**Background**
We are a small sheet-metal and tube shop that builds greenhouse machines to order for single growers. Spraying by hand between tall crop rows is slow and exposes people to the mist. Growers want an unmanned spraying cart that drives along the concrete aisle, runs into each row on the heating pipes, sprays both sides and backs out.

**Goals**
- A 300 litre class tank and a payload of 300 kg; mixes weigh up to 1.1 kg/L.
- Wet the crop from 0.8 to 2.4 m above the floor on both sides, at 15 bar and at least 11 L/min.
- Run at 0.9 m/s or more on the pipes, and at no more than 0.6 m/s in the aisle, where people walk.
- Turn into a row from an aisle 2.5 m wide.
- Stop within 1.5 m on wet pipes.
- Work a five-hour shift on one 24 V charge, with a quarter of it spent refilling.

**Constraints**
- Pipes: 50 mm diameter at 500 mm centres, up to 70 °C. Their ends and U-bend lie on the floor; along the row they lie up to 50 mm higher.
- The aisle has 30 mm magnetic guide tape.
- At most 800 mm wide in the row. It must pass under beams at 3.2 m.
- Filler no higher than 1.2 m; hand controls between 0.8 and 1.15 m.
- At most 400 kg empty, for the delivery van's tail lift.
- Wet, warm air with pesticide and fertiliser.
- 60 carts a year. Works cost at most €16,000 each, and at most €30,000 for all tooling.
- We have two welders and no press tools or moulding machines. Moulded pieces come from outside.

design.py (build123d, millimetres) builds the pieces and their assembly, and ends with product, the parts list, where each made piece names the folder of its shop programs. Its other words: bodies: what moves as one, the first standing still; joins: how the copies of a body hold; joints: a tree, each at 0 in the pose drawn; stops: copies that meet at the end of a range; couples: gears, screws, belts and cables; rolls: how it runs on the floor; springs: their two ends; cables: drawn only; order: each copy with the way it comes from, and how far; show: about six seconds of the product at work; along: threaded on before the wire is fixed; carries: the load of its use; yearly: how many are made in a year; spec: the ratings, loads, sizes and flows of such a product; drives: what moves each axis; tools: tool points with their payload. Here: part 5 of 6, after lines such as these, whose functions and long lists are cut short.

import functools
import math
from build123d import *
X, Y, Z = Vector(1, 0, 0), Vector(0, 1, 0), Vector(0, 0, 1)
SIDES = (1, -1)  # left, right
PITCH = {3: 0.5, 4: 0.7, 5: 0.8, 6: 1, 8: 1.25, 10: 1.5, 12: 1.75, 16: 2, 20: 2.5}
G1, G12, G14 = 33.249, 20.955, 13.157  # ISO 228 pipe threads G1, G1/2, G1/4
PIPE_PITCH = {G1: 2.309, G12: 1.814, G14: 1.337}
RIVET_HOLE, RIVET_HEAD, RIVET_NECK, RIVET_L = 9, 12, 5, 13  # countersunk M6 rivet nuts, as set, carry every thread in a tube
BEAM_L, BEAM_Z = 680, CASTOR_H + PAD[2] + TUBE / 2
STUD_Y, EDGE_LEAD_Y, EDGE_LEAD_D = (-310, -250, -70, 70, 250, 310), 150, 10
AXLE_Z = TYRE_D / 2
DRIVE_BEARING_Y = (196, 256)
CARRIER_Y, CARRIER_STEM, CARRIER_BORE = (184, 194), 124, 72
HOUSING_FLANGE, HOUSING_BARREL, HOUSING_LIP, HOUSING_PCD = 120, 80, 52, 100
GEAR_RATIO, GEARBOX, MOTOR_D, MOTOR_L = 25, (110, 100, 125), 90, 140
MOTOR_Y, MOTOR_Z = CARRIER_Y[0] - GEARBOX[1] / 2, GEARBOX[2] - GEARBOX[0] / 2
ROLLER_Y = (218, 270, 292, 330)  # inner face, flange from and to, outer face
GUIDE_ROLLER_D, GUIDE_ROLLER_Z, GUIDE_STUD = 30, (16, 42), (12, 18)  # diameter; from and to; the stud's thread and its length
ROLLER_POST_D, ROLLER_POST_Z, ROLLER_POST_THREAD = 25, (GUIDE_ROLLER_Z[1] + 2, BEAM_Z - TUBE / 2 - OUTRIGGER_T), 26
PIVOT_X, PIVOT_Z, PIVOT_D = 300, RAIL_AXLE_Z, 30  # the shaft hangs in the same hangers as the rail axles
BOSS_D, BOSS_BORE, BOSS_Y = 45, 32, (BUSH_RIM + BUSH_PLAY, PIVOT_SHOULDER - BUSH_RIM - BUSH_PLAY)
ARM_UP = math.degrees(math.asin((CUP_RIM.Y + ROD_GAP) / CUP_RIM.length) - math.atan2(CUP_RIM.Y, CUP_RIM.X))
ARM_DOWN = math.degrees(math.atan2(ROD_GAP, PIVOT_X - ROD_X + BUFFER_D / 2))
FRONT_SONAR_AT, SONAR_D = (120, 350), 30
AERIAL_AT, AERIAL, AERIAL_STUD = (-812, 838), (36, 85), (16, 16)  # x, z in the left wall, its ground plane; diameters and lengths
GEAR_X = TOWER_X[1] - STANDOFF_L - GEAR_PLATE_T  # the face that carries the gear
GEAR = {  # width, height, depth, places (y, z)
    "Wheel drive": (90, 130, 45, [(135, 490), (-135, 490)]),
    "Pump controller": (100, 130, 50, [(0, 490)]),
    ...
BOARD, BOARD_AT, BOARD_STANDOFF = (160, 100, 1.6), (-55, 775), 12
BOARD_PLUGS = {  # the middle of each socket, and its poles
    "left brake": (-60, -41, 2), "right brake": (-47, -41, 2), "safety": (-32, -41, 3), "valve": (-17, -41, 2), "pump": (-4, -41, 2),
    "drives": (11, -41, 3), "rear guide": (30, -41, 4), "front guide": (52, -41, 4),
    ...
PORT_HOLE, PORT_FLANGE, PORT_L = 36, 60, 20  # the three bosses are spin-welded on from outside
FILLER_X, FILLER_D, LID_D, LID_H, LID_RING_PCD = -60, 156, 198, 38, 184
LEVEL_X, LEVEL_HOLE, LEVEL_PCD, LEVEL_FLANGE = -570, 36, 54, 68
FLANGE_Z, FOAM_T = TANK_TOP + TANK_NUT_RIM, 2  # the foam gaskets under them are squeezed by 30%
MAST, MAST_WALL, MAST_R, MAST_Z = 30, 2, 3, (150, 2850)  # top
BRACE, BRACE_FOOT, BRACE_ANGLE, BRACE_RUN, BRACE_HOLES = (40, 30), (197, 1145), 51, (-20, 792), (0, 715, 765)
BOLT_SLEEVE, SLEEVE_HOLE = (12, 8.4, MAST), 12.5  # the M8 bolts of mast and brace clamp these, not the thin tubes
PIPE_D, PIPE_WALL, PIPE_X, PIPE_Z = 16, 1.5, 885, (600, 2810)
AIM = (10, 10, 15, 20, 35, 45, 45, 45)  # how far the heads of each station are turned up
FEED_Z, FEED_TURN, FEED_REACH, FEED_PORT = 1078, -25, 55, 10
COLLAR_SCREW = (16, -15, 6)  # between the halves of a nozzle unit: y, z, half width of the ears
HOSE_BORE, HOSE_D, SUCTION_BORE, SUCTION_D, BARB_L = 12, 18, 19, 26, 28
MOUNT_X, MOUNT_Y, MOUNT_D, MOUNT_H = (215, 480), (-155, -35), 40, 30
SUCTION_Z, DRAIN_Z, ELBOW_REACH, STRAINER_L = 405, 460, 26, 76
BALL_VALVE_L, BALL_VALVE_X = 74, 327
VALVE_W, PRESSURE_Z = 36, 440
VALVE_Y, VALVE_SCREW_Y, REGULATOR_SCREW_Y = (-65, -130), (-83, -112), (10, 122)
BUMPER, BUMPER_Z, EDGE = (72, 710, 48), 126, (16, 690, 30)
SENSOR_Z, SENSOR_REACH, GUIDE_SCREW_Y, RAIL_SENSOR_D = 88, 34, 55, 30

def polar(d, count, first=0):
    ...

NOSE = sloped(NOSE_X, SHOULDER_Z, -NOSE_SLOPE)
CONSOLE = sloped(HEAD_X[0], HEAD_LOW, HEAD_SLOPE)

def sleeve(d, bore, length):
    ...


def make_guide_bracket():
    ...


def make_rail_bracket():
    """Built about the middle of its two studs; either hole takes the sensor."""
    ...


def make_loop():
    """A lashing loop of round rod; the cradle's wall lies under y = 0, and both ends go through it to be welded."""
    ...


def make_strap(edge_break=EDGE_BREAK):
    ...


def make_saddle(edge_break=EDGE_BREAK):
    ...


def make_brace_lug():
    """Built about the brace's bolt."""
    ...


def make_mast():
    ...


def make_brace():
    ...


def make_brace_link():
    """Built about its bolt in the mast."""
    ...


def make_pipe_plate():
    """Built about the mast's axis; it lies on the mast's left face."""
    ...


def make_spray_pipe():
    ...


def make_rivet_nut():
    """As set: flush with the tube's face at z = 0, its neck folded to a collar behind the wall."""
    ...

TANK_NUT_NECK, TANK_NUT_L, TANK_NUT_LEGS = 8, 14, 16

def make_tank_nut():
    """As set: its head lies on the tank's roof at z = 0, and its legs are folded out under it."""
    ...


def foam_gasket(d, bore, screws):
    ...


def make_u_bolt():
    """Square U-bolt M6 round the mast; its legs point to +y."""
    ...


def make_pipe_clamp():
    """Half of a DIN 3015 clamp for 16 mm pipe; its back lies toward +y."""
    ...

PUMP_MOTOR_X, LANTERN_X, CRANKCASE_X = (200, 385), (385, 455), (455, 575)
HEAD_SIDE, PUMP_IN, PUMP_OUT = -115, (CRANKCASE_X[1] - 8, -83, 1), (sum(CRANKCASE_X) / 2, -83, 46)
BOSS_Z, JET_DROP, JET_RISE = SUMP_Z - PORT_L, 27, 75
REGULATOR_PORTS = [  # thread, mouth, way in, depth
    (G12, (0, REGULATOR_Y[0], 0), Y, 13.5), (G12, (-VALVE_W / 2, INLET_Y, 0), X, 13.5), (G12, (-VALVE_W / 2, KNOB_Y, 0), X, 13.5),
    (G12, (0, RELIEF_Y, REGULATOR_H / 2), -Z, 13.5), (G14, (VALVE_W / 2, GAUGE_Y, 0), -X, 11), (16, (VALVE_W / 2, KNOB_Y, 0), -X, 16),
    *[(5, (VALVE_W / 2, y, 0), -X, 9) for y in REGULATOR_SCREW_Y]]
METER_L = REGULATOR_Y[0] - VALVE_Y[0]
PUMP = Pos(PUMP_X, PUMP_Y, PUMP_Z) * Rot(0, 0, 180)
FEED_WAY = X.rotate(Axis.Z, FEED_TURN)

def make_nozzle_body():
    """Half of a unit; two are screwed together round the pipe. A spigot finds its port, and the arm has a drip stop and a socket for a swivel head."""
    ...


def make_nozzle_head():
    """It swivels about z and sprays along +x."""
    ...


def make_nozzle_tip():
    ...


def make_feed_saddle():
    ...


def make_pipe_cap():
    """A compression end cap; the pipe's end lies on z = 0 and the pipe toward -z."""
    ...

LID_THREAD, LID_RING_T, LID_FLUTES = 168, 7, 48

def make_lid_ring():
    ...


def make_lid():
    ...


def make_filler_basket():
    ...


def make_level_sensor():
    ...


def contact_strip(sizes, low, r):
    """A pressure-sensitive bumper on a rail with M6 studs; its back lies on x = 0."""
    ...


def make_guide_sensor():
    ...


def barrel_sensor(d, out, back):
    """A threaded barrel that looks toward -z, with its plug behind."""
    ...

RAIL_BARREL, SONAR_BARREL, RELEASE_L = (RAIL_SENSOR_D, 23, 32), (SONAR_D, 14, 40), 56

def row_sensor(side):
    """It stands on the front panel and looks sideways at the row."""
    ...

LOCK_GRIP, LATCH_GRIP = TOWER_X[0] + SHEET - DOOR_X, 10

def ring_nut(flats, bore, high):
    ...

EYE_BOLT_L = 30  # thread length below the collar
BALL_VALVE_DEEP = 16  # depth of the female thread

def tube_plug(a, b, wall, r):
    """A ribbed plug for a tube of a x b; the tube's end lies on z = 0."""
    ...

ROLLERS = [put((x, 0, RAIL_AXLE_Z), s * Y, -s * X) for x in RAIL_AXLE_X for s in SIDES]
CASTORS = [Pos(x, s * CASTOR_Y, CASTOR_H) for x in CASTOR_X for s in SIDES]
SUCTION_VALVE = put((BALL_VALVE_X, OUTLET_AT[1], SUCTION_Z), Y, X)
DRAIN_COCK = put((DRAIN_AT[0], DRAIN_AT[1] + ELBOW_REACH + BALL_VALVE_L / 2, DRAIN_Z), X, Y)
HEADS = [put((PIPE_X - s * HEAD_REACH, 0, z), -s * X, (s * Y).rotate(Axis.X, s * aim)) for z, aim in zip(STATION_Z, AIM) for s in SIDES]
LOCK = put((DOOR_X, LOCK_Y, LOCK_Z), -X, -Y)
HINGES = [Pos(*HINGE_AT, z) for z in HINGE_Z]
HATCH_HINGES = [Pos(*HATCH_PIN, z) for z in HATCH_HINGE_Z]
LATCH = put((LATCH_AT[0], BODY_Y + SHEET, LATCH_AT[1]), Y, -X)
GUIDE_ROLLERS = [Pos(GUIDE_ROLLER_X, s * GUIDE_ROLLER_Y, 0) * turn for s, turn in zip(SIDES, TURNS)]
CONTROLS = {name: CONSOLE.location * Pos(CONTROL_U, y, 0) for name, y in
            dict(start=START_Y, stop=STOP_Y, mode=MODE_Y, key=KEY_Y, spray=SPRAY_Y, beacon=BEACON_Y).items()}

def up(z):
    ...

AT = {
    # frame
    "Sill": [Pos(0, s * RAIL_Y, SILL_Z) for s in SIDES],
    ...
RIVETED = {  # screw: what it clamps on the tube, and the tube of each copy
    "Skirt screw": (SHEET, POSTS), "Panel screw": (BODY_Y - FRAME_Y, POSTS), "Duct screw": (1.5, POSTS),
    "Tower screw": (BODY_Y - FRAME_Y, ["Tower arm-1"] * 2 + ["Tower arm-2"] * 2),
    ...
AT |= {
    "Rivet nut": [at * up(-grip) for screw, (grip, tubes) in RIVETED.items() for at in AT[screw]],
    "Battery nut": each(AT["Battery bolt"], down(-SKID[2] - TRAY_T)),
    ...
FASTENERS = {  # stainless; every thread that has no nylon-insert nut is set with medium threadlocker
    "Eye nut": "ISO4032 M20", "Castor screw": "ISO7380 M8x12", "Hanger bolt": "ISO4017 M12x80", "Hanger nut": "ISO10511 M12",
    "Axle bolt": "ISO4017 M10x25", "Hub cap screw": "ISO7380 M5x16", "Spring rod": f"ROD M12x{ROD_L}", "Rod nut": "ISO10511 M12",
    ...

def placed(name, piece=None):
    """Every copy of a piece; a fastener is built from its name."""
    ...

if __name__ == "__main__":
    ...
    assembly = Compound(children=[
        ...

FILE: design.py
        *placed("Front bumper", contact_strip(BUMPER, BUMPER_Z - BEAM_Z, 6)),  # Front bumper
        *placed("Rear contact edge", contact_strip(EDGE, -EDGE[2] / 2, 10)),  # Rear contact edge
        *placed("Bumper nut"),  # Bumper nut
        *placed("Guide bracket", make_guide_bracket()),  # Guide bracket
        *placed("Guide sensor", make_guide_sensor()),  # Guide sensor
        *placed("Guide sensor screw"),  # Guide sensor screw
        *placed("Rail bracket", make_rail_bracket()),  # Rail bracket
        *placed("Rail sensor", barrel_sensor(*RAIL_BARREL)),  # Rail sensor
        *placed("Sensor nut", ring_nut(36, RAIL_SENSOR_D, 5)),  # Sensor nut
        *placed("Distance sensor", barrel_sensor(*SONAR_BARREL)),  # Distance sensor
        *placed("Distance sensor nut", ring_nut(36, SONAR_D, 5)),  # Distance sensor nut
        *placed("Left row sensor", row_sensor(1)),  # Left row sensor
        *placed("Right row sensor", row_sensor(-1)),  # Right row sensor
        *placed("Row sensor screw"),  # Row sensor screw
        *placed("Loop", make_loop()),  # Loop
        *placed("Strap", make_strap()),  # Strap
        *placed("Strap screw"),  # Strap screw
        *placed("Strap nut"),  # Strap nut
        *placed("Saddle", make_saddle()),  # Saddle
        *placed("Brace lug", make_brace_lug()),  # Brace lug
        *placed("Tank nut", make_tank_nut()),  # Tank nut
        *placed("Filler gasket", foam_gasket(LID_D + 6, FILLER_D, polar(LID_RING_PCD, 6))),  # Filler gasket
        *placed("Level gasket", foam_gasket(LEVEL_FLANGE, LEVEL_HOLE, polar(LEVEL_PCD, 4, 45))),  # Level gasket
        *placed("Lid ring", make_lid_ring()),  # Lid ring
        *placed("Lid", make_lid()),  # Lid
        *placed("Filler basket", make_filler_basket()),  # Filler basket
        *placed("Level sensor", make_level_sensor()),  # Level sensor
        *placed("Lid ring screw"),  # Lid ring screw
        *placed("Level sensor screw"),  # Level sensor screw
        *placed("Mast", make_mast()),  # Mast
        *placed("Mast plug", tube_plug(MAST, MAST, MAST_WALL, MAST_R)),  # Mast plug
        *placed("Mast bolt"),  # Mast bolt
        *placed("Mast nut"),  # Mast nut
        *placed("Bolt sleeve", sleeve(*BOLT_SLEEVE)),  # Bolt sleeve
        *placed("Brace", make_brace()),  # Brace
        *placed("Brace plug", tube_plug(*BRACE, MAST_WALL, MAST_R)),  # Brace plug
        *placed("Brace link", make_brace_link()),  # Brace link
        *placed("Brace bolt"),  # Brace bolt
        *placed("Brace nut"),  # Brace nut
        *placed("Pipe plate", make_pipe_plate()),  # Pipe plate
        *placed("U-bolt", make_u_bolt()),  # U-bolt
        *placed("U-bolt nut"),  # U-bolt nut
        *placed("Pipe clamp", make_pipe_clamp()),  # Pipe clamp
        *placed("Clamp screw"),  # Clamp screw
        *placed("Spray pipe", make_spray_pipe()),  # Spray pipe
        *placed("Pipe cap", make_pipe_cap()),  # Pipe cap
        *placed("Feed saddle", make_feed_saddle()),  # Feed saddle
        *placed("Nozzle body", make_nozzle_body()),  # Nozzle body
        *placed("Nozzle screw"),  # Nozzle screw
        *placed("Nozzle head", make_nozzle_head()),  # Nozzle head
        *placed("Nozzle tip", make_nozzle_tip()),  # Nozzle tip
        *placed("Rivet nut", make_rivet_nut()),  # Rivet nut
        *placed("Battery nut"),  # Battery nut
        *placed("Head nut"),  # Head nut
        *placed("Hinge nut"),  # Hinge nut
        *placed("Hatch nut"),  # Hatch nut
        *placed("Gear nut"),  # Gear nut
        *placed("Socket nut"),  # Socket nut
        *placed("Row sensor nut"),  # Row sensor nut
        *placed("Clamp nut"),  # Clamp nut
    ])


# ======== The product

def copies(*names):
    return [f"{name}-{k + 1}" for name in names for k in range(len(AT[name]))]


def share(k, n, *names):
    """The k-th of n equal shares of each kind's copies: those of one side, wheel or rod."""
    return [copy for name in names for copy in copies(name)[k * len(AT[name]) // n:(k + 1) * len(AT[name]) // n]]


def place(copy):
    name, _, number = copy.rpartition("-")
    return AT[name][int(number) - 1]


def listed(vector):
    return [round(v, 4) + 0.0 for v in Vector(vector)]


def facing(copy):
    return Plane(place(copy)).z_dir


def made(material, finish, *names):
    return {name: {"folder": name.lower().replace(" ", "_"), "material": material, "finish": finish} for name in names}


def bought(what, material, finish, grams, *threads, **more):
    return {"bought": what, "material": material, "finish": finish, "grams": grams, **({"threads": list(threads)} if threads else {}), **more}


def thread(male, d, start, way, length, pitch=None):
    return {"male": male, "d": d, "pitch": pitch or PIPE_PITCH.get(d) or PITCH[d], "from": listed(start), "to": listed(Vector(start) + way * length)}


def male(*args):
    return thread(True, *args)


def female(*args):
    return thread(False, *args)


STAINLESS, ALUMINIUM, STEEL = "stainless steel 304", "aluminium 6061-T6", "mild steel S235"
FRAME = ("Sill", "Top rail", "Post", "Cross member", "Rod member", "Pump member", "Tower arm", "Rear post", "Castor leg", "Castor beam",
         "Castor pad", "Bumper arm", "Bumper bar", "Lifting lug", "Mast socket", "Crush tube", "Tower floor", "Strainer bracket",
         "Outrigger", "Roller post", "Rear rail bracket", "Lug rib")
GEARMOTOR = ("brushless gear motor 24 V 500 W 3000 rpm IP65, right-angle gearbox 25:1 with lip seals, spring brake 1.3 N m with release lever, "
             "sin/cos safety encoder 1024 lines")
PUMP_SET = "plunger pump set 20 L/min 15 bar, FKM seals, with dc motor 24 V 750 W 1450 rpm IP55 and jaw coupling"
CASTOR = "heavy-duty self-centring swivel castor, top plate 95 x 70, 75 x 32 crowned polyurethane, 250 kg"
NOZZLE = "double swivel nozzle unit for 16 mm pipe, FKM seals, drip stops, friction joints, ceramic hollow-cone tips 0.8 L/min at 15 bar"
FILLER = "tank screw lid 200 mm with ring, lip seal and breather"
STOP = "emergency stop button 22 mm, 40 mm head, twist release, 2 NC"
START = "industrial push button 22 mm, momentary, raised, 2 NO"
SELECTOR = "panel selector switch 22 mm, 3 positions, maintained, 2 NO"
KEY_SWITCH = "panel key switch 22 mm, 3 positions: off, on, and a third with spring return, 2 NO"
BEACON = "LED beacon 24 V 3 W with buzzer, 70 mm, M22 stem with nut"
CAM_LOCK = "quarter-turn cam lock 19 x 25, cam 36, stainless"
HINGE = "butt hinge 40 x 36, stainless"
HATCH_HINGE = "butt hinge 40 x 36, one leaf raised by 2, stainless"
WING_LATCH = "quarter-turn latch 19 x 10 with wing knob, cranked cam 32, stainless"
REGULATOR = "pressure regulator with bypass G1/2, panel mounting, 0 to 15 bar"
RELEASE = "turn-to-lock T-handle M22 for two Bowden cables, stroke 15, with interlock switch, 2 NC, positive opening"
GUIDE_ROLLER = "stud guide roller 30 x 26, polyurethane on a sealed needle race, stainless stud M12 x 18, 60 kg"
STUB_AERIAL = "stub antenna 433 MHz, 36 x 85, M16 bulkhead mount with seal, nut and 50 ohm coax lead, IP67"
BALL_VALVE = "ball valve G1, female, butterfly handle, DN 25, 30 bar"
RAIL_SENSOR = "inductive proximity sensor M30, non-flush, 40 mm range, 24 V, with nuts"
SONAR = "ultrasonic safety distance sensor M30, 2.5 m, two safe outputs, 24 V, IP67, with nuts"
O = (0, 0, 0)

PIECES = {
    **made(STAINLESS, "stainless steel", *FRAME, "Carrier plate", "Spring shelf", "Pivot boss", "Pivot shaft", "Spring sleeve", "Drive shaft", "Rail axle", "Axle hanger",
           "Axle spacer", "Bearing spacer", "Battery tray", "Pump plate", "Guide bracket", "Rail bracket", "Spray pipe", "Pipe plate",
           "Hanger shim", "Rail hub", "Hub spacer"),
    **made(STAINLESS, "polished stainless steel", "Left skirt", "Right skirt", "Side panel", "Left side panel", "Hatch", "Front panel", "Rear panel", "Deck", "Tower",
           "Console head", "Console cheek", "Desk", "Desk end", "Desk tab", "Door"),
    **made(ALUMINIUM, "anodised aluminium", "Bearing housing", "Hub cap"),
    **made(ALUMINIUM, "aluminium", "Wheel hub", "Rail ring", "Housing sleeve", "Gear plate"),
    **made(STEEL, "zinc steel", "Cradle", "Loop", "Strap", "Saddle", "Brace lug", "Mast", "Brace", "Brace link"),
    **made("PA6", "black plastic", "Rail wheel"),
    **made("acetal (POM)", "white plastic", "Spring seat", "Spring cup"),
    **made("spring steel", "black paint", "Spring"),
    **made("rubber NBR", "black rubber", "Rebound buffer"),
    **made("rubber NR", "black rubber", "Tyre"),
    **made("rubber EPDM", "black rubber", "Rail tread"),  # it bears the hot pipe
    **made("HDPE", "#e4e2cf plastic", "Tank"),
    **made("FR4", "green", "Control board"),
    **{name: {"bought": standard, "material": STAINLESS, "finish": "stainless steel"} for name, standard in FASTENERS.items()},
    # what is clinched into stainless sheet is hardened
    **{name: {"bought": FASTENERS[name], "material": "stainless steel 420", "finish": "stainless steel"}
       for name in ("Battery nut", "Head nut", "Hinge nut", "Hatch nut", "Strainer nut", "Plate standoff")},
    "Rivet nut": bought("blind rivet nut M6, countersunk head, sheet 1.5-4, stainless", STAINLESS, "stainless steel", 3.6, female(6, -Z * RIVET_NECK, -Z, RIVET_L - RIVET_NECK), set=True),
    "Tank nut": bought("slotted blind rivet nut M5 for plastics, wall 2-6, stainless", STAINLESS, "stainless steel", 3, female(5, -Z * TANK_NUT_NECK, -Z, TANK_NUT_L - TANK_NUT_NECK), set=True),
    "Bolt sleeve": bought("spacer sleeve M8, 12 x 30, stainless", STAINLESS, "stainless steel", 14),
    "Door seal": bought("self-adhesive hollow D seal 15 x 26, soft EPDM sponge", "foam EPDM", "black rubber", 80),
    "Floor sealant": bought("MS polymer sealant", "rubber, MS polymer", "grey rubber", 27),
    "Cable entry": bought("snap-in membrane cable entry 380 x 40, IP65", "rubber TPE", "grey rubber", 50, flexible=True),
    "Filler gasket": bought("foam gasket 204 x 156 x 2, closed-cell NBR", "foam NBR", "black rubber", 6),
    "Level gasket": bought("foam gasket 68 x 36 x 2, closed-cell NBR", "foam NBR", "black rubber", 1),
    "Lifting eye": bought("eye bolt DIN580 M20, 1200 kg, steel C15E, yellow zinc-plated", "forged steel C15E", "brass", 419, male(20, O, -Z, EYE_BOLT_L)),
    "Castor plate": bought(CASTOR, "zinc steel", "zinc steel", 480),
    "Castor fork": bought(CASTOR, "zinc steel", "zinc steel", 360),
    "Castor wheel": bought(CASTOR, "polyurethane on steel", "dark grey plastic", 520),
    "Guide roller stud": bought(GUIDE_ROLLER, STAINLESS, "stainless steel", 80, male(GUIDE_STUD[0], Z * ROLLER_POST_Z[0], Z, GUIDE_STUD[1])),
    "Guide roller": bought(GUIDE_ROLLER, "polyurethane on steel", "dark grey plastic", 70),
    "Rail bearing inner ring": {"bought": "BEARING 6205"},
    "Rail bearing outer ring": {"bought": "BEARING 6205"},
    "Drive bearing inner ring": bought("sealed ball bearing 6206-2RS, 30 x 62 x 16", "bearing steel 100Cr6", "bright steel", 65),
    "Drive bearing outer ring": bought("sealed ball bearing 6206-2RS, 30 x 62 x 16", "bearing steel 100Cr6", "bright steel", 135),
    "Axle washer": bought("shaft end washer 10.5 x 32 x 5", STAINLESS, "stainless steel", 28),
    "Hub washer": bought("shaft end washer 10.5 x 40 x 5", STAINLESS, "stainless steel", 46),
    "Pivot bush": bought("flanged plain bush 30 x 34 x 20, flange 42, plastic", "filled pa6 with solid lubricant", "dark grey plastic", 7),
    "Rod washer": bought("washer ISO 7094 13.5 x 44 x 4", STAINLESS, "stainless steel", 44),
    "Strainer washer": bought("washer ISO 7093 6.4 x 18 x 1.6", STAINLESS, "stainless steel", 2.8),
    "Circlip": bought("bore circlip DIN 472 62 x 2, groove 65 x 2.15", "spring steel", "blackened spring steel", 12, flexible=True),
    "Gear key": bought("parallel key DIN 6885 A 8 x 7 x 50", "steel C45", "bright steel", 21),
    "Hub key": bought("parallel key DIN 6885 A 8 x 7 x 32", "steel C45", "bright steel", 13),
    "Gearbox case": bought(GEARMOTOR, "aluminium", "#8a9096 paint", 2300, *[female(8, (x, CARRIER_Y[0], z), -Y, 18) for x, z in polar(HOUSING_PCD, 4, 45)]),
    "Gearbox output": bought(GEARMOTOR, "steel", "bright steel", 1150),
    "Motor stator": bought(GEARMOTOR, "aluminium, steel and copper", "black paint", 2300),
    "Motor rotor": bought(GEARMOTOR, "steel", "bright steel", 1100),
    "Motor brake": bought(GEARMOTOR, "steel", "zinc steel", 700),
    "Motor encoder": bought(GEARMOTOR, "pa66", "black plastic", 90),
    "Battery": bought("lithium iron phosphate battery 25.6 V 200 Ah with protection board (BMS) and thermistor", "steel case", "#23407a paint", 44000),
    "Wiring duct": bought("slotted wiring duct 20 x 32 with lid, PVC", "PVC", "grey plastic", 190),
    "Rubber mount": bought("rubber buffer type C 40 x 30, M8", "rubber NR on steel", "black rubber", 75, female(8, O, Z, 11), female(8, Z * MOUNT_H, -Z, 11)),
    "Pump motor": bought(PUMP_SET, "steel", "black paint", 7200),
    "Pump rotor": bought(PUMP_SET, "steel", "bright steel", 3200),
    "Pump coupling": bought(PUMP_SET, "aluminium", "aluminium", 220),
    "Pump crank": bought(PUMP_SET, "steel", "bright steel", 750),
    "Pump body": bought(PUMP_SET, "aluminium, brass head", "#b3261e paint", 4800, female(G1, PUMP_IN, -X, 17), female(G12, PUMP_OUT, -Z, 14)),
    "Regulator": bought(REGULATOR, "brass", "brass", 1150, *[female(*port) for port in REGULATOR_PORTS]),
    "Regulator knob": bought(REGULATOR, "brass and pa6", "black plastic", 70, male(16, O, -Z, 14)),
    "Relief valve": bought("safety relief valve cartridge G1/2, sealed at 17 bar, 30 L/min", "brass", "brass", 130, male(G12, O, -Z, 13)),
    "Pressure gauge": bought("pressure gauge 50 mm, 0 to 25 bar, back entry G1/4", "stainless steel", "stainless steel", 110, male(G14, O, -Z, 10)),
    "Flow meter": bought("turbine flow meter G1/2, 2 to 30 L/min, 25 bar, pulse sensor 24 V", "brass", "brass", 260, male(G12, O, Y, 13), male(G12, -Y * METER_L, -Y, 13)),
    "Spray valve": bought("solenoid valve 2/2 G1/2, 24 V 18 W, 25 bar, FKM, closed at rest", "brass", "brass", 720, female(G12, Y * VALVE_Y[0], -Y, 14), female(G12, Y * VALVE_Y[1], Y, 14),
                          *[female(5, (VALVE_W / 2, y, 0), -X, 9) for y in VALVE_SCREW_Y]),
    "Hose elbow": bought("hose barb elbow G1/2, hose 12 mm, brass", "brass", "brass", 110, male(G12, O, Z, 13)),
    **{name: bought("hose barb fitting G1/2, hose 12 mm, straight, brass", "brass", "brass", 70, male(G12, O, -Z, 13)) for name in ("Pressure barb", "Return barb")},
    **{name: bought("hose barb fitting G1, hose 19 mm, straight, polypropylene", "PP", "black plastic", 20, male(G1, O, -Z, 16)) for name in ("Outlet barb", "Suction barb", "Drain barb")},
    "Tank boss": bought("spin-weld tank fitting G1, polyethylene", "HDPE", "#e4e2cf plastic", 20, female(G1, -Z * PORT_L, Z, PORT_L - 3)),
    "Drain elbow": bought("long elbow G1 male, polypropylene", "PP", "black plastic", 100, male(G1, O, Z, 16), male(G1, (ELBOW_REACH, 0, DRAIN_Z - BOSS_Z), X, 16)),
    "Stirring jet": bought("agitator jet G1 with elbow for 12 mm hose, 6 mm, polypropylene", "PP", "black plastic", 80, male(G1, O, Z, 16)),
    "Ball valve body": bought(BALL_VALVE, "brass", "nickel", 420, *[female(G1, X * s * BALL_VALVE_L / 2, -s * X, BALL_VALVE_DEEP) for s in SIDES]),
    "Ball valve handle": bought(BALL_VALVE, "chromed brass", "red", 120),
    "Strainer": bought("suction line strainer G1 with union and mounting lug, 50 mesh, polypropylene", "PP", "black plastic", 190, male(G1, O, -X, 16), female(G1, X * STRAINER_L, -X, 17)),
    "Suction hose": bought("spiral suction hose 19 x 26, least bend radius 60", "rubber NBR with wire helix", "black rubber", 120, tube=SUCTION_D, flexible=True),
    "Outlet hose": bought("soft spiral suction hose 19 x 26, least bend radius 40", "rubber NBR with wire helix", "black rubber", 60, tube=SUCTION_D, flexible=True),
    **{name: bought("reinforced spray hose 12 x 18, 40 bar", "rubber NBR with textile braid", "black rubber", 55, tube=HOSE_D, flexible=True)
       for name in ("Pressure hose", "Return hose")},
    "Feed hose": bought("reinforced spray hose 12 x 18, 40 bar", "rubber NBR with textile braid", "#f09a24 rubber", 290, tube=HOSE_D, flexible=True),
    **{name: bought("worm-drive hose clip 20-32, stainless", STAINLESS, "stainless steel", 10) for name in ("Outlet clip", "Suction clip")},
    "Hose clip": bought("worm-drive hose clip 12-22, stainless", STAINLESS, "stainless steel", 7),
    **{name: bought("spacer sleeve M6, 14 x 6", "aluminium", "aluminium", 2) for name in ("Panel spacer", "Tower spacer", "Lip spacer")},
    "Nose spacer": bought("spacer sleeve M6, 14 x 18", "aluminium", "aluminium", 6),
    "Hose grommet": bought("push-in rubber grommet for a 25 mm hole, 25 x 19, 2 mm panel", "rubber EPDM", "black rubber", 3, flexible=True),
    "Cable gland": {"bought": FASTENERS["Cable gland"], "material": "PA6", "finish": "black plastic"},
    "Hinge tower leaf": bought(HINGE, STAINLESS, "stainless steel", 27),
    "Hinge door leaf": bought(HINGE, STAINLESS, "stainless steel", 14),
    "Lock barrel": bought(CAM_LOCK, STAINLESS, "chrome", 30, male(19, O, -Z, LOCK_GRIP - 0.2, 1)),
    "Lock plug": bought(CAM_LOCK, STAINLESS, "chrome", 28),
    "Lock cam": bought(CAM_LOCK, STAINLESS, "stainless steel", 10),
    "Lock nut": bought(CAM_LOCK, STAINLESS, "stainless steel", 3, female(19, O, Z, 3, 1)),
    "Hatch panel leaf": bought(HATCH_HINGE, STAINLESS, "stainless steel", 36),
    "Hatch leaf": bought(HATCH_HINGE, STAINLESS, "stainless steel", 14),
    "Latch barrel": bought(WING_LATCH, STAINLESS, "chrome", 16, male(19, O, -Z, LATCH_GRIP - 0.2, 1)),
    "Latch wing": bought(WING_LATCH, STAINLESS, "chrome", 38),
    "Latch cam": bought(WING_LATCH, STAINLESS, "stainless steel", 10),
    "Latch nut": bought(WING_LATCH, STAINLESS, "stainless steel", 3, female(19, O, Z, 3, 1)),
    "Brake release body": bought(RELEASE, "zinc alloy", "chrome", 110, male(22, O, -Z, 20, 1.5)),
    "Brake release handle": bought(RELEASE, "pa6 on steel", "red plastic", 60),
    "Brake release nut": bought(RELEASE, "brass", "nickel", 14, female(22, O, Z, 6, 1.5)),
    "Brake release switch": bought(RELEASE, "pa66", "grey plastic", 35),
    "Aerial": bought(STUB_AERIAL, "ASA on brass", "black plastic", 110, male(AERIAL_STUD[0], O, -Z, AERIAL_STUD[1], 1)),
    "Aerial nut": bought(STUB_AERIAL, "brass", "nickel", 5, female(AERIAL_STUD[0], O, Z, 4, 1)),
    "Stop button body": bought(STOP, "pa6", "black plastic", 14, male(22, -Z * 0.5, -Z, 12.5, 1.5)),
    "Stop button head": bought(STOP, "pa6", "red plastic", 14),
    "Stop button nut": bought(STOP, "pa6", "grey plastic", 4, female(22, -Z * 2, -Z, 6, 1.5)),
    "Stop button contacts": bought(STOP, "pa6", "grey plastic", 28),
    "Start button barrel": bought(START, "pa66", "#1f8a54 plastic", 12, male(22, -Z, -Z, 13, 1.5)),
    "Start button cap": bought(START, "pc", "#2fae6e plastic", 2.5),
    "Start button nut": bought(START, "pa66", "grey plastic", 3, female(22, -Z * 2, -Z, 5, 1.5)),
    "Start button contacts": bought(START, "pa66", "grey plastic", 29),
    "Selector head": bought(SELECTOR, "pa6", "black plastic", 12, male(22, -Z * 2, -Z, 14, 1.5)),
    "Selector handle": bought(SELECTOR, "pa6", "black plastic", 7),
    "Selector nut": bought(SELECTOR, "pa6", "grey plastic", 2.5, female(22, -Z * 2, -Z, 5, 1.5)),
    "Selector contacts": bought(SELECTOR, "pa6", "grey plastic", 31),
    "Key switch head": bought(KEY_SWITCH, "pa6", "black plastic", 12, male(22, -Z * 2, -Z, 14, 1.5)),
    "Key switch lock": bought(KEY_SWITCH, "zinc alloy", "chrome", 24),
    "Key switch nut": bought(KEY_SWITCH, "pa6", "grey plastic", 2.5, female(22, -Z * 2, -Z, 5, 1.5)),
    "Key switch contacts": bought(KEY_SWITCH, "pa6", "grey plastic", 31),
    "Beacon base": bought(BEACON, "ABS", "black plastic", 90, male(22, -Z, -Z, 18, 1.5)),
    "Beacon lens": bought(BEACON, "PC", "#d3ece6 plastic", 60),
    "Beacon nut": bought(BEACON, "pa66", "black plastic", 3, female(22, O, Z, 6, 1.5)),
    "Joystick": bought("hall joystick, two axes, 5 V, M22, IP65", "pa66", "black plastic", 60, male(22, O, -Z, 20, 1.5)),
    "Ring nut": bought("panel nut M22 x 1.5", "pa66", "black plastic", 3, female(22, O, Z, 6, 1.5)),
    "Display": bought("snap-in touch display 100 x 50, 24 V 2 W, IP65", "ABS", "black plastic", 120),

    "Wheel drive": bought("brushless servo drive 24 V, 30 A, 75 A peak, encoder and CAN inputs", "aluminium", "black paint", 520),
    "Pump controller": bought("dc motor controller 24 V 60 A, overload trip set to 45 A", "aluminium", "#2b5aa6 paint", 650),
    "Contactor": bought("dc contactor 24 V coil 7 W, 150 A", "pbt", "black plastic", 430),
    "Fuse block": bought("fuse block with negative bus bar, branch fuses 40 A, 40 A, 50 A and, on a feed of its own, 5 A", "pbt", "black plastic", 240),
    "DC converter": bought("isolated dc converter 24 V to 24 V, 100 W", "aluminium", "aluminium", 230),
    "Safety relay": bought("configurable safety relay 24 V with speed and direction monitor for two encoders, two 8.2 kOhm edge inputs, twenty safe inputs, "
                           "four safe outputs, CAN, monitored manual restart", "pa66", "yellow plastic", 560),
    "Radio receiver": bought("radio remote receiver 433 MHz, 24 V, SMA socket", "ABS", "grey plastic", 110),
    "Isolator": bought("battery isolator switch 48 V 275 A", "pbt", "red plastic", 210),
    "Charging socket": bought("touch-proof charging socket 2 poles 50 A with pilot contacts and cap", "pbt", "black plastic", 130),
    "Main fuse": bought("fuse 125 A in a covered holder", "pbt", "black plastic", 110),
    "Charge fuse": bought("fuse 50 A in a covered holder", "pbt", "black plastic", 110),
    "Front bumper": bought("foam safety bumper switch 710 x 72 x 48, 24 V, two wires, 8.2 kOhm", "polyurethane foam on an aluminium rail", "black rubber", 900,
                           *[male(6, (0, y, 0), -X, 20) for y in STUD_Y]),
    "Rear contact edge": bought("safety contact edge switch 690 x 30 x 16, 24 V, two wires, 8.2 kOhm", "TPE on an aluminium rail", "#d5e0df plastic", 380,
                                *[male(6, (0, y, 0), -X, 20) for y in STUD_Y]),
    # it rides high, to pass over the pipes' U-bend
    "Guide sensor": bought("long-range magnetic guide sensor 164 mm, reads 30 mm tape at up to 70 mm, 24 V, IP67", "aluminium", "black paint", 230,
                           *[female(5, (0, s * GUIDE_SCREW_Y, 0), -Z, 10) for s in SIDES]),
    "Rail sensor": bought(RAIL_SENSOR, "brass", "nickel", 150, male(RAIL_SENSOR_D, -Z * RAIL_BARREL[1], Z, sum(RAIL_BARREL[1:]), 1.5)),
    "Sensor nut": bought(RAIL_SENSOR, "brass", "nickel", 17, female(RAIL_SENSOR_D, O, Z, 5, 1.5)),
    "Distance sensor": bought(SONAR, "brass", "nickel", 140, male(SONAR_D, -Z * SONAR_BARREL[1], Z, sum(SONAR_BARREL[1:]), 1.5)),
    "Distance sensor nut": bought(SONAR, "brass", "nickel", 17, female(SONAR_D, O, Z, 5, 1.5)),
    "Left row sensor": bought("photoelectric row sensor 24 V, IP67, left-hand", "stainless steel", "stainless steel", 260),
    "Right row sensor": bought("photoelectric row sensor 24 V, IP67, right-hand", "stainless steel", "stainless steel", 260),
    "Lid ring": bought(FILLER, "PP", "#ecebe2 plastic", 190, male(LID_THREAD, Z * LID_RING_T, Z, 21, 6)),
    "Lid": bought(FILLER, "PP", "#f1f0ea plastic", 330, female(LID_THREAD, Z * (LID_RING_T + 4), Z, 20, 6)),
    "Filler basket": bought("filler basket strainer 150 mm", "PP", "white plastic", 200),
    "Level sensor": bought("float level sensor 505 mm, 0 to 190 ohm", "stainless steel 316", "stainless steel", 360),
    "Mast plug": bought("tube end plug or cap, plug for tube 30 x 30 x 1-2.5", "polyethylene", "black plastic", 4.9),
    "Frame plug": bought("tube end plug or cap, plug for tube 40 x 40 x 1-3", "polyethylene", "black plastic", 8.4),
    "Brace plug": bought("tube end plug or cap, plug for tube 40 x 30 x 1-3", "polyethylene", "grey plastic", 6.5),
    "U-bolt": bought("square U-bolt M6 for 30 mm tube, stainless", STAINLESS, "stainless steel", 29, *[male(6, (s * (MAST / 2 + 3), 31, 0), -Y, 20) for s in SIDES]),
    "Pipe clamp": bought("pipe clamp half DIN 3015, 16 mm, polypropylene", "PP", "#6b6258 plastic", 12),
    "Pipe cap": bought("compression end cap 16 mm, brass", "brass", "brass", 62),
    "Feed saddle": bought("clamp saddle for 16 mm pipe, G1/2, with FKM seal", "PA6-GF30", "black plastic", 45, female(G12, X * FEED_REACH, -X, 14)),
    "Nozzle body": bought(NOZZLE, "PA6-GF30", "black plastic", 45, female(4, (0.75, *COLLAR_SCREW[:2]), X, COLLAR_SCREW[2] - 0.75)),
    "Nozzle head": bought(NOZZLE, "PA6-GF30", "black plastic", 28),
    "Nozzle tip": bought(NOZZLE, "ceramic", "#e3dfbd plastic", 1.5),
}

SIDE_NAMES = ("left", "right")
CORNERS = ("front left", "front right", "rear left", "rear right")
HEAD_NAMES = [f"nozzle {k + 1} {side}" for k in range(len(AIM)) for side in SIDE_NAMES]
BODIES = {"frame": copies(*FRAME)}
JOINTS, STOPS, COUPLES, DRIVE_LIST = [], [], [], []


def joint(name, kind, on, parts, at, axis, **more):
    BODIES[name] = parts
    JOINTS.append({"name": name, "type": kind, "on": on, "moves": name, "at": listed(at), "axis": listed(axis), **more})


for k, (side, s) in enumerate(zip(SIDE_NAMES, SIDES)):
    lift, wheel, rotor, n = f"{side} suspension", f"{side} wheel", f"{side} rotor", k + 1
    joint(lift, "hinge", "frame", share(k, 2, "Carrier plate", "Spring shelf", "Pivot boss", "Pivot bush", "Spring cup", "Gearbox case", "Motor stator", "Motor brake",
          "Motor encoder", "Bearing housing", "Drive bearing outer ring", "Housing sleeve", "Circlip", "Housing screw"),
          (PIVOT_X, s * BOSS_Y[1], PIVOT_Z), Y, range=[-ARM_DOWN, ARM_UP])
    joint(wheel, "hinge", lift, share(k, 2, "Drive shaft", "Gearbox output", "Drive bearing inner ring", "Gear key", "Hub key", "Wheel hub", "Tyre", "Rail ring", "Rail tread",
          "Ring screw", "Hub spacer", "Hub washer", "Hub bolt"), (0, s * DRIVE_BEARING_Y[1], AXLE_Z), Y)
    joint(rotor, "hinge", lift, [f"Motor rotor-{n}"], (0, s * MOTOR_Y, AXLE_Z + MOTOR_Z), Z)
    joint(f"{side} guide roller", "hinge", "frame", [f"Guide roller-{n}"], (GUIDE_ROLLERS[k] * up(sum(GUIDE_ROLLER_Z) / 2)).position, Z)
    STOPS += [{"joint": lift, "at": -ARM_DOWN, "between": [f"Spring shelf-{n}", f"Rebound buffer-{n}"]},
              {"joint": lift, "at": ARM_UP, "between": [f"Spring cup-{n}", f"Spring seat-{n}"]}]
    COUPLES.append({"follows": rotor, "drive": wheel, "ratio": s * GEAR_RATIO, "between": [f"Motor rotor-{n}", f"Gearbox output-{n}"], "unit": True})
    # 1.6 N m x 25 x 0.85; the drive gives 2.5 times the rated current
    DRIVE_LIST.append({"joint": wheel, "by": [f"Motor stator-{n}", f"Motor rotor-{n}"], "rated": 34, "peak": 85, "speed": 720, "brake": True})
for k, corner in enumerate(CORNERS):
    joint(f"{corner} rail wheel", "hinge", "frame", share(k, 4, "Rail wheel", "Rail hub", "Rail hub screw", "Rail bearing outer ring", "Hub cap", "Hub cap screw"),
          (ROLLERS[k] * up(ROLLER_Y[1])).position, Y)
    joint(f"{corner} castor", "hinge", "frame", share(k, 4, "Castor fork"), CASTORS[k].position, Z)
    joint(f"{corner} castor wheel", "hinge", f"{corner} castor", share(k, 4, "Castor wheel"), AT["Castor wheel"][k].position, Y)
joint("pump", "hinge", "frame", copies("Pump rotor", "Pump coupling", "Pump crank"), (PUMP * Pos(LANTERN_X[0], 0, 0)).position, X)
# 20 L/min at 15 bar ask 4.1 N m; the controller's 60 A give the peak. The nozzles take 12.8 L/min, and the rest stirs the tank.
DRIVE_LIST.append({"joint": "pump", "by": ["Pump motor-1", "Pump rotor-1"], "rated": 4.9, "peak": 7.5, "speed": 8700})
for k, name in enumerate(HEAD_NAMES):
    joint(name, "hinge", "frame", [f"Nozzle head-{k + 1}", f"Nozzle tip-{k + 1}"], HEADS[k].position, SIDES[k % 2] * X,
          holds_by=[f"Nozzle head-{k + 1}", f"Nozzle body-{k + 1}"])
joint("suction valve", "hinge", "frame", ["Ball valve handle-1"], SUCTION_VALVE.position, -Y, range=[0, 90])
joint("drain cock", "hinge", "frame", ["Ball valve handle-2"], DRAIN_COCK.position, X, range=[0, 90])
joint("pressure knob", "screw", "frame", ["Regulator knob-1"], AT["Regulator knob"][0].position, X, range=[0, 2520], pitch=PITCH[16], comes_out=True)
joint("hatch", "hinge", "frame", copies("Hatch", "Hatch leaf", "Latch barrel", "Latch nut") + share(0, 2, "Hatch screw", "Hatch nut"),
      HATCH_HINGES[0].position, -Z, range=[0, 184], after={"latch": 90})
joint("latch", "hinge", "hatch", copies("Latch wing", "Latch cam"), LATCH.position, Y, range=[0, 90], holds_by=["Latch cam-1", "Left side panel-1"])
joint("brake release", "slide", "frame", ["Brake release handle-1"], AT["Brake release body"][0].position, -X, range=[0, 15])
joint("lid", "screw", "frame", ["Lid-1"], (FILLER_X, 0, FLANGE_Z), Z, range=[0, 1080], pitch=6, comes_out=True)
joint("door", "hinge", "frame", copies("Door", "Door seal", "Hinge door leaf", "Lock barrel", "Lock nut") + share(0, 2, "Hinge screw", "Hinge nut"),
      HINGES[0].position, -Z, range=[0, 185], after={"lock": 90})
# a hand pushes the door on its hollow seal (35 N) and turns the key; the seal then presses the cam on the tower's return
joint("lock", "hinge", "door", copies("Lock plug", "Lock cam"), LOCK.position, -X, range=[0, 90], holds_by=["Lock cam-1", "Tower-1"])
joint("emergency stop", "slide", "frame", ["Stop button head-1"], CONTROLS["stop"].position, -CONSOLE.z_dir, range=[0, 5])
joint("start", "slide", "frame", ["Start button cap-1"], CONTROLS["start"].position, -CONSOLE.z_dir, range=[0, 4])
joint("key", "hinge", "frame", ["Key switch lock-1"], CONTROLS["key"].position, -CONSOLE.z_dir, range=[0, 90])  # off, on, back off
for k, name in enumerate(("mode", "spray")):
    joint(f"{name} selector", "hinge", "frame", [f"Selector handle-{k + 1}"], CONTROLS[name].position, CONSOLE.z_dir, range=[-45, 45])


def joins(how, pairs):
    return [[a, b, how] for a, b in pairs]


def to_side(name, rail):
    """Each copy with the rail on its own side."""
    return [(copy, f"{rail}-{1 + (place(copy).position.Y < 0)}") for copy in copies(name)]


def to_both(parts, rail):
    return [(copy, other) for copy in parts for other in copies(rail)]


def shared(few, many):
    """Each of the few with its share of the many."""
    return [(b, a) for k, a in enumerate(copies(few)) for b in share(k, len(AT[few]), many)]


JOINS = [
    # TIG welds of the frame
    *joins("weld", to_both(share(0, 2, "Cross member") + copies("Rod member", "Pump member"), "Sill") + to_both(share(1, 2, "Cross member"), "Top rail")),
    *joins("weld", [pair for name in ("Post", "Rear post", "Castor leg", "Lifting lug", "Lug rib") for pair in to_side(name, "Sill")]),
    *joins("weld", shared("Lifting lug", "Lug rib")),
    *joins("weld", to_side("Post", "Top rail") + to_side("Rear post", "Tower arm") + [("Strainer bracket-1", "Pump member-1")]),
    *joins("weld", [pair for name in ("Rear post", "Tower arm", "Top rail") for pair in shared("Tower floor", name)]),
    *joins("weld", [("Tower arm-1", "Post-1"), ("Tower arm-2", "Post-5"), ("Mast socket-1", "Castor beam-1"), ("Mast socket-1", "Cross member-4")]),
    *joins("weld", [pair for name in ("Castor leg", "Castor pad", "Bumper arm") for pair in shared("Castor beam", name)] + shared("Bumper bar", "Bumper arm")),
    *joins("weld", [(f"Crush tube-{k + 1}", f"Sill-{k // 2 % 2 + 1}" if k < 12 else "Rod member-1") for k in range(14)]),
    *joins("weld", to_side("Outrigger", "Bumper arm") + shared("Outrigger", "Roller post") + [(copy, "Castor beam-2") for copy in copies("Rear rail bracket")]),
    *joins("weld", shared("Carrier plate", "Spring shelf") + shared("Carrier plate", "Pivot boss")),
    # TIG on the console, MIG on cradle and strap before they are galvanised
    *joins("weld", shared("Console head", "Console cheek") + shared("Desk", "Desk end") + shared("Console head", "Desk end") + shared("Desk end", "Desk tab")),
    *joins("weld", [("Desk-1", "Console head-1"), ("Saddle-1", "Strap-1")] + shared("Cradle", "Loop") + shared("Saddle", "Brace lug")),
    *joins("weld", shared("Tank", "Tank boss")),  # spin-welded
    *joins("press", shared("Pivot boss", "Pivot bush") + shared("Drive shaft", "Drive bearing inner ring") + shared("Rail hub", "Rail bearing outer ring")),
    *joins("press", shared("Rail hub", "Rail wheel")),
    *joins("press", shared("Tower", "Plate standoff") + shared("Gear plate", "Board standoff") + shared("Mast", "Mast plug") + shared("Cradle", "Strap nut")),
    *joins("press", list(zip(copies("Frame plug"), copies("Sill", "Tower arm") + sorted(2 * copies("Castor beam"))))),
    *joins("press", shared("Brace", "Brace plug") + shared("Battery tray", "Battery nut") + shared("Gear plate", "Gear nut") + shared("Tower", "Head nut")),
    *joins("press", [(nut, host) for k, host in enumerate(("Door-1", "Tower-1")) for nut in share(k, 2, "Hinge nut")]),
    *joins("press", [(nut, host) for k, host in enumerate(("Hatch-1", "Left side panel-1")) for nut in share(k, 2, "Hatch nut")] + shared("Strainer bracket", "Strainer nut")),
    *joins("stake", list(zip(copies("Rivet nut"), [tube for grip, tubes in RIVETED.values() for tube in tubes])) + shared("Tank", "Tank nut")),
    *joins("glue", [("Door seal-1", "Door-1")] + shared("Tower floor", "Floor sealant") + shared("Tower", "Floor sealant") + shared("Rod washer", "Rebound buffer")),
    # the spacers are stuck to their covers, so that none falls out
    *joins("glue", shared("Tower", "Tower spacer") + shared("Deck", "Lip spacer")),
    *joins("glue", [(spacer, panel) for k, panel in enumerate(copies("Left side panel", "Side panel")) for spacer in share(k, 2, "Panel spacer")]),
    *joins("overmould", shared("Wheel hub", "Tyre") + shared("Rail ring", "Rail tread")),
    *joins("snap", [("Display-1", "Desk-1"), ("Hose grommet-1", "Front panel-1"), ("Cable entry-1", "Tower floor-1")]),
    *joins("clamp", [pair for name in ("Nozzle body", "Feed saddle") for pair in shared("Spray pipe", name)]),
    *joins("crimp", shared("Spray pipe", "Pipe cap")),  # each cap's nut swages an olive on the pipe
    *joins("clamp", shared("Suction hose", "Suction clip") + list(zip(copies("Hose clip"), ["Pressure hose-1"] * 2 + ["Return hose-1"] * 2 + ["Feed hose-1"] * 2))),
    *joins("clamp", shared("Outlet hose", "Outlet clip")),
    # the hoses are pushed over ribbed tails, and the clips hold them there
    *joins("press", shared("Outlet hose", "Outlet barb") + shared("Suction hose", "Suction barb") + [("Feed hose-1", "Hose elbow-1"), ("Feed hose-1", "Hose elbow-2")]),
    *joins("press", [("Pressure hose-1", "Hose elbow-3"), ("Pressure hose-1", "Pressure barb-1"), ("Return hose-1", "Return barb-1"), ("Return hose-1", "Stirring jet-1")]),
]


# ---- Order of assembly

def step(parts, way=None, travel=None, **more):
    """Puts these copies, or all copies of one kind."""
    parts = parts if isinstance(parts, list) else [parts] if parts[0] == "@" or parts[-1].isdigit() else copies(parts)
    return {"put": parts, **({"from": listed(way), "travel": travel} if travel else {}), **more}


def by_path(parts, *moves):
    return step(parts, path=[listed(m) for m in moves])


def straight(parts, travel=60):
    """Screws, nuts and the like come along their own axes: one step for each direction."""
    ways = {}
    for copy in parts if isinstance(parts, list) else copies(parts):
        ways.setdefault(tuple(listed(facing(copy))), []).append(copy)
    return [step(group, way, travel) for way, group in ways.items()]


def singly(parts, travel):
    return [s for copy in (parts if isinstance(parts, list) else copies(parts)) for s in straight([copy], travel)]


def inward(parts):
    """Spacers come to their cover from inside."""
    return [step(s["put"], -Vector(s["from"]), 20) for s in straight(parts)]


def group(name, *steps):
    return {"group": name, "steps": list(steps)}


def frame_steps():
    return [
        step("Sill"), step(share(0, 2, "Cross member") + copies("Rod member", "Pump member"), Z, 60), *straight("Crush tube", 120),
        step("Castor leg", -Z, 100), step("Castor beam", -Z, 100), step("Castor pad", -Z, 60), step("Bumper arm", -Z, 60), step("Bumper bar", -Z, 60),
        step("Outrigger", -Z, 60), step("Roller post", -Z, 60), step("Rear rail bracket", -Z, 80),
        step("Mast socket", Z, 200), step(copies("Post", "Rear post", "Lifting lug"), Z, 60), step("Lug rib", -Z, 60),
        group("bracket", step("Strainer bracket"), *straight("Strainer nut", 20)), step("@bracket", Z, 60),
        step("Tower floor", Z, 120), *[step(f"Tower arm-{k + 1}", s * Y, 60) for k, s in enumerate(SIDES)], step("Top rail", Z, 60),
        step(share(1, 2, "Cross member"), Z, 60), *singly("Frame plug", 30), *straight("Rivet nut", 20), step("Cable entry", Z, 20),
    ]


def rail_wheel_steps():
    steps = [step(share(k, 4, "Castor plate", "Castor fork", "Castor wheel"), -Z, 60) for k in range(4)]
    steps += [by_path(copies("Castor screw")[k::2], -Z * 25, s * Y * 12, -Z * 100) for k, s in enumerate(SIDES)]
    for k in range(2):
        steps += [group(f"axle {k + 1}", step(f"Rail axle-{k + 1}"), *straight(share(k, 3, "Axle hanger"), 140)), step(f"@axle {k + 1}", -Z, 200)]
    steps += [step(copies("Hanger shim")[:4], -Z, 40)] + straight(copies("Hanger bolt")[:8], 90) + straight(copies("Hanger nut")[:8], 30) + straight("Axle spacer", 130)
    for k, corner in enumerate(CORNERS):
        out = facing(f"Rail wheel-{k + 1}")
        rings = lambda j: share(2 * k + j, 8, "Rail bearing inner ring", "Rail bearing outer ring")
        steps += [group(f"{corner} roller", step(f"Rail hub-{k + 1}"), step(rings(1), out, 30), step(f"Bearing spacer-{k + 1}", -out, 80), step(rings(0), -out, 30),
                        step(f"Rail wheel-{k + 1}", out, 90), *straight(share(k, 4, "Rail hub screw"), 40)),
                  step(f"@{corner} roller", out, 130)]
    return steps + straight(copies("Axle washer")[:4]) + straight(copies("Axle bolt")[:4]) + straight("Hub cap") + straight("Hub cap screw")


def drive_steps():
    """Both drives are built on the bench, the gearmotor lying on its back, and go up into the frame together on their shaft."""
    bench = [step("Pivot shaft")]
    for k, (side, s) in enumerate(zip(SIDE_NAMES, SIDES)):
        mine, out = lambda *names: share(k, 2, *names), s * Y
        rings = lambda j: share(2 * k + j, 4, "Drive bearing inner ring", "Drive bearing outer ring")
        bench += [
            group(f"{side} drive",
                  step(mine("Gearbox case", "Gearbox output", "Motor stator", "Motor rotor", "Motor brake", "Motor encoder")),
                  group(f"{side} arm", step(mine("Carrier plate")), step(mine("Pivot boss"), -out, 70), step(mine("Spring shelf"), -out, 30), *straight(mine("Pivot bush"), 30)),
                  step(f"@{side} arm", out, 260),
                  group(f"{side} shaft", step(mine("Drive shaft")), step(rings(0), -out, 130), step(mine("Housing sleeve"), out, 110), step(rings(1), out, 80)),
                  group(f"{side} spindle", step(mine("Bearing housing")), step(f"@{side} shaft", -out, 140), step(mine("Circlip"), -out, 110),
                        step(mine("Hub spacer"), out, 60), *straight(mine("Gear key", "Hub key"), 15)),
                  step(f"@{side} spindle", out, 160), *straight(mine("Housing screw"), 130),
                  group(f"{side} ring", step(mine("Rail ring")), step(mine("Rail tread"), -out, 80)),
                  group(f"{side} tread", step(mine("Wheel hub")), step(mine("Tyre"), out, 60), step(f"@{side} ring", -out, 30), *straight(mine("Ring screw"), 80)),
                  step(f"@{side} tread", out, 110), *straight(mine("Hub washer")), *straight(mine("Hub bolt"))),
            step(f"@{side} drive", out, 280),
        ]
    bench += [*straight(share(2, 3, "Axle hanger"), 30), *straight(share(2, 3, "Axle washer")), *straight(share(2, 3, "Axle bolt")),
              step("Spring cup", Z, 30), step("Spring", Z, 40), step("Spring seat", Z, 80)]
    steps = [group("drives", *bench), step("@drives", -Z, 400), step(share(2, 3, "Hanger shim"), -Z, 40), *straight(share(2, 3, "Hanger bolt"), 90),
             *straight(share(2, 3, "Hanger nut"), 30)]
    for k, side in enumerate(SIDE_NAMES):
        steps += [group(f"{side} rod", step(f"Spring rod-{k + 1}"), step(f"Rod nut-{2 * k + 1}", -Z, 30), step(f"Rod washer-{k + 1}", Z, 280),
                        step(f"Rebound buffer-{k + 1}", Z, 280), step(f"Spring sleeve-{k + 1}", Z, 280)),
                  step(f"@{side} rod", -Z, 300), step(f"Rod nut-{2 * k + 2}", Z, 90)]
    return steps


def machinery_steps():
    return [
        group("tray", step("Battery tray"), *straight("Battery nut", 20)), step("@tray", Z, 300), *straight("Tray screw", 300),
        step("Battery", -Y, 560), *straight("Battery bolt", 30),
        step("Rubber mount", Z, 30), *straight("Mount bolt", 70), step("Pump plate", Z, 300), *straight("Pump plate screw", 30),
        step(copies("Pump motor", "Pump rotor", "Pump coupling", "Pump crank", "Pump body"), Z, 300), *straight("Pump screw", 30),
        by_path("Suction barb-2", -X * 100, Z * 300), step("Hose elbow-3", Z, 30),
        step("Wiring duct-1", X, 1400), step("Wiring duct-2", X, 1400), *singly("Duct screw", 40),
    ]


def tower_steps():
    out = CONSOLE.z_dir
    fronts = [("Stop button", "body", "head"), ("Start button", "barrel", "cap"), ("Selector", "head", "handle"), ("Key switch", "head", "lock")]
    return [
        group("rear", step("Rear panel"), *straight(copies("Isolator", "Charging socket", "Main fuse", "Charge fuse")), *straight(copies("Socket screw", "Fuse screw"), 30),
              *straight("Socket nut", 20), step(copies("Brake release body", "Brake release handle"), -X, 70), step("Brake release nut", X, 70), step("Brake release switch", X, 70),
              step("Distance sensor-2", X, 30), *straight(share(1, 2, "Distance sensor nut"))),
        step("@rear", -X, 120), *straight("Rear panel screw", 40),
        group("shell", step("Tower"), step("Plate standoff", X, 30), *straight(copies("Head nut") + share(1, 2, "Hinge nut"), 20), *inward("Tower spacer"),
              *straight("Aerial", 30), *straight("Aerial nut", 30)),
        step("@shell", Z, 260), *straight("Tower screw", 40), step("Floor sealant", in_place="poured"),
        group("gear", step("Gear plate"), step(copies("Board standoff", "Gear nut"), X, 30), step(copies(*GEAR, "Control board"), -X, 110),
              *straight(copies("Gear screw", "Board screw"), 110)),
        step("@gear", -X, 200), *straight("Gear plate screw", 160),
        group("console", step("Console head"), step("Desk", out, 30),
              *[step(share(k, 2, name), s * Y, 30) for name in ("Console cheek", "Desk end", "Desk tab") for k, s in enumerate(SIDES)],
              step("Cable gland-2", -X, 20), step("Gland nut-2", X, 20),
              *[step(share(k, len(AT[f"{n} {a}"]), f"{n} {a}", f"{n} {b}"), out, 90) for n, a, b in fronts for k in range(len(AT[f"{n} {a}"]))],
              step(copies("Beacon base", "Beacon lens"), out, 90), step(copies("Joystick", "Display"), out, 60),
              step("Ring nut", -out, 150), step("Beacon nut", -out, 40), step(copies(*[f"{n} nut" for n, a, b in fronts]), -out, 40),
              by_path(copies(*[f"{n} contacts" for n, a, b in fronts]), -out * 10, -Z * 120)),
        step("@console", Z, 60), *straight("Head screw", 30),
        group("door", step("Door"), *straight(share(0, 2, "Hinge nut"), 20), step(copies("Lock barrel", "Lock plug"), -X, 40), step("Lock nut", X, 40),
              step("Door seal", X, 40), step("Lock cam", X, 20)),
        by_path("@door", Y * 8.5, -X * 60), *[step(share(k, 2, "Hinge tower leaf", "Hinge door leaf"), Y, 30) for k in range(2)], *straight("Hinge screw", 30),
    ]


def bumper_steps():
    return [
        step("Front bumper", X, 40), step("Rear contact edge", -X, 40),
        *[s for k, way in enumerate((-X, X)) for s in (
            group(f"guide {k + 1}", step(f"Guide bracket-{k + 1}"), step(f"Guide sensor-{k + 1}", -Z, 30), *straight(share(k, 2, "Guide sensor screw"), 80)),
            by_path(f"@guide {k + 1}", way * 20, -Z * 120))],
        *[s for k in range(2) for s in (
            group(f"rail {k + 1}", step(f"Rail bracket-{k + 1}"), step(f"Rail sensor-{k + 1}", Z, 80), *straight(share(k, 4, "Sensor nut"), 70)),
            by_path(f"@rail {k + 1}", -X * 15, -Z * 120))],
        step(share(1, 2, "Rail sensor"), -Z, 60), *straight(share(1, 2, "Sensor nut")[1::2], 50),
        *[by_path(nut, Z * 50, s * Y * 140) for nut, s in zip(share(1, 2, "Sensor nut")[::2], SIDES)],
        *[step(share(k, 2, "Guide roller stud", "Guide roller"), -Z, 40) for k in range(2)],
        step(share(0, 2, "Bumper nut"), -X, 20), by_path(share(1, 2, "Bumper nut"), X * 20, Z * 60, -X * 120), step("Nose spacer", Z, 30),
        group("front", step("Front panel"), step(["Hose grommet-1", "Cable gland-1"], NOSE.z_dir, 20), step("Gland nut-1", -NOSE.z_dir, 20),
              step(copies("Left row sensor", "Right row sensor"), X, 30)),
        step("@front", Z, 420), *straight(copies("Front panel screw", "Nose screw", "Row sensor screw"), 40), *straight("Row sensor nut", 20),
        step("Distance sensor-1", X, 70), *straight(share(0, 2, "Distance sensor nut")),
        group("valves", step("Regulator"), *straight(copies("Relief valve", "Pressure barb", "Return barb"), 30), step("Flow meter", -Y, 30), step("Spray valve", -Y, 30),
              step("Hose elbow-1", -Y, 30)),
        by_path("@valves", -X * 12, Y * 420), *straight("Valve screw", 30), *straight(copies("Pressure gauge", "Regulator knob"), 30),
    ]


def tank_steps():
    return [
        group("deck", step("Deck"), *inward("Lip spacer")), by_path("@deck", X * 20, Z * 450), *straight("Lip screw", 30),
        group("cradle", step("Cradle"), *[step(share(k, 2, "Loop"), s * Y, 30) for k, s in enumerate(SIDES)], *straight("Strap nut", 20)),
        step("@cradle", Z, 450), *straight("Deck screw", 100),
        group("vessel", step("Tank"), step("Tank boss", -Z, 30), step(["Outlet barb-1"] + copies("Drain elbow", "Stirring jet"), -Z, 110),
              step("Tank nut", Z, 30), step(copies("Filler gasket", "Level gasket"), Z, 20), step("Lid ring", Z, 30), step("Level sensor", Z, 540),
              *straight(copies("Lid ring screw", "Level sensor screw"), 40), step("Filler basket", Z, 200), step("Lid", Z, 40)),
        step("@vessel", Z, 650),
        group("strap", step("Strap"), step("Saddle", Z, 30), step("Brace lug", Z, 60)), step("@strap", Z, 580), *straight("Strap screw", 30),
        by_path(share(1, 2, "Ball valve body", "Ball valve handle"), Y * 20, -Z * 8, Y * 300), step("Drain barb", Y, 100),
        group("suction", step("Strainer"), step(share(0, 2, "Ball valve body", "Ball valve handle"), X, 30), step("Outlet barb-2", X, 30)), step("@suction", Y, 300),
        by_path("Suction barb-1", -X * 110, Y * 300), *straight("Strainer washer"), *straight("Strainer screw"),
    ]


def boom_steps():
    return [
        group("mast", step("Mast"), step("Mast plug", Z, 30), *straight(share(1, 2, "Bolt sleeve"), 40)), step("@mast", Z, 300),
        *straight("Mast bolt"), by_path("Mast nut", -X * 70, Y * 420),
        group("brace", step("Brace"), *straight(copies("Brace plug") + share(0, 2, "Bolt sleeve"), 40)), step("@brace", Z, 80),
        *[step(f"Brace link-{k + 1}", s * Y, 30) for k, s in enumerate(SIDES)], *straight("Brace bolt"), *straight("Brace nut", 20),
        step("U-bolt", -Y, 60), step("Pipe plate", Y, 30), *straight("U-bolt nut", 20), step(share(0, 2, "Pipe clamp"), -Y, 30),
        group("boom", step("Spray pipe"), step("Feed saddle", -Z, FEED_Z - PIPE_Z[0] + 30),
              *[step(share(k, len(HEADS), "Nozzle body", "Nozzle head", "Nozzle tip"), -SIDES[k % 2] * X, 30) for k in range(len(HEADS))],
              *straight("Nozzle screw", 90), *straight("Pipe cap", 30), step("Hose elbow-2", FEED_WAY, 30)),
        by_path("@boom", -Y * 10, X * 120), step(share(1, 2, "Pipe clamp"), -Y, 30), *straight("Clamp screw"), *straight("Clamp nut", 20),
        *singly(copies("Outlet clip", "Suction clip", "Hose clip"), 30),  # they hang on the tails until the hoses are pushed through them
        step(copies("Outlet hose", "Suction hose", "Pressure hose", "Return hose", "Feed hose"), in_place="threaded"),
    ]


def cover_steps():
    eye_nuts = [by_path(nut, -Z * 30, X * -math.copysign(150, place(nut).position.X), -Z * 200) for nut in copies("Eye nut")]
    return [
        step("Left skirt", Y, 150), step("Right skirt", -Y, 150), *straight("Skirt screw", 30),
        group("hatch", step("Hatch"), *straight(share(0, 2, "Hatch nut"), 20), step(copies("Latch barrel", "Latch wing"), Y, 30), step("Latch nut", -Y, 30)),
        group("left panel", step("Left side panel"), *inward(share(0, 2, "Panel spacer")), *straight(share(1, 2, "Hatch nut"), 20), step("@hatch", Y, 30), step("Latch cam", -Y, 20),
              *[step(share(k, 2, "Hatch panel leaf", "Hatch leaf"), Y, 30) for k in range(2)], *straight("Hatch screw", 30)),
        group("right panel", step("Side panel"), *inward(share(1, 2, "Panel spacer"))),
        *[by_path(f"@{side} panel", s * Y * 15, Z * 20, s * Y * 5) for side, s in zip(SIDE_NAMES, SIDES)], *straight("Panel screw", 30),
        *straight("Lifting eye", 50), *eye_nuts,
    ]


# ---- Cables
# Outside the ducts they are tied to the frame or into looms every 150 mm; the ties aren't drawn

def cable(d, points, finish="black rubber", to="frame", bend=3.5):
    """A cable along straights and bends of so many diameters; its last bend and its plug ride on the body named by to."""
    points, r = [Vector(p) for p in points], bend * d
    ways = [(b - a).normalized() for a, b in zip(points, points[1:])]
    through = [(points[0], ways[0])]
    for corner, a, b in zip(points[1:], ways, ways[1:]):
        leg = r * math.tan(math.radians(a.get_angle(b)) / 2)
        through += [(corner - a * leg, a), (corner + b * leg, b)]
    through.append((points[-1], ways[-1]))
    return {"d": d, "finish": finish, "through": [[to if k >= len(through) - 3 else "frame", listed(p), listed(way)] for k, (p, way) in enumerate(through)]}


def terminal(name, row, dy=0, copy=0):
    """A place on the upper (1) or lower (-1) terminal strip of a unit in the tower."""
    w, h, d, places = GEAR[name]
    return Vector(GEAR_X - d, places[copy][0] + dy, places[copy][1] + row * (h / 2 - 10))


RELAY_TERMINALS = {  # from right to left on the upper and the lower strip
    1: ("contactor", "board", "start", "stop", "mode", "key on", "key back"),
    -1: ("supply", "front edge", "right encoder", "right drive", "release", "right rear rail", "rear edge", "rear sonar", "pilot", "left encoder", "left drive", "left rear rail",
         "bus", "front sonar"),
}


def relay(name):
    row = 1 if name in RELAY_TERMINALS[1] else -1
    return terminal("Safety relay", row, 6 * RELAY_TERMINALS[row].index(name) - 39)


def socket(name):
    return (AT["Control board"][0] * Pos(*BOARD_PLUGS[name][:2], BOARD[2] + 8)).position


def into(end, x):
    """The last bend, in the plane x of the tower, and the way into a terminal."""
    return [Vector(x, end.Y, end.Z), end]


def patch(d, a, b, x, finish="grey plastic"):
    return cable(d, into(a, x)[::-1] + into(b, x), finish)
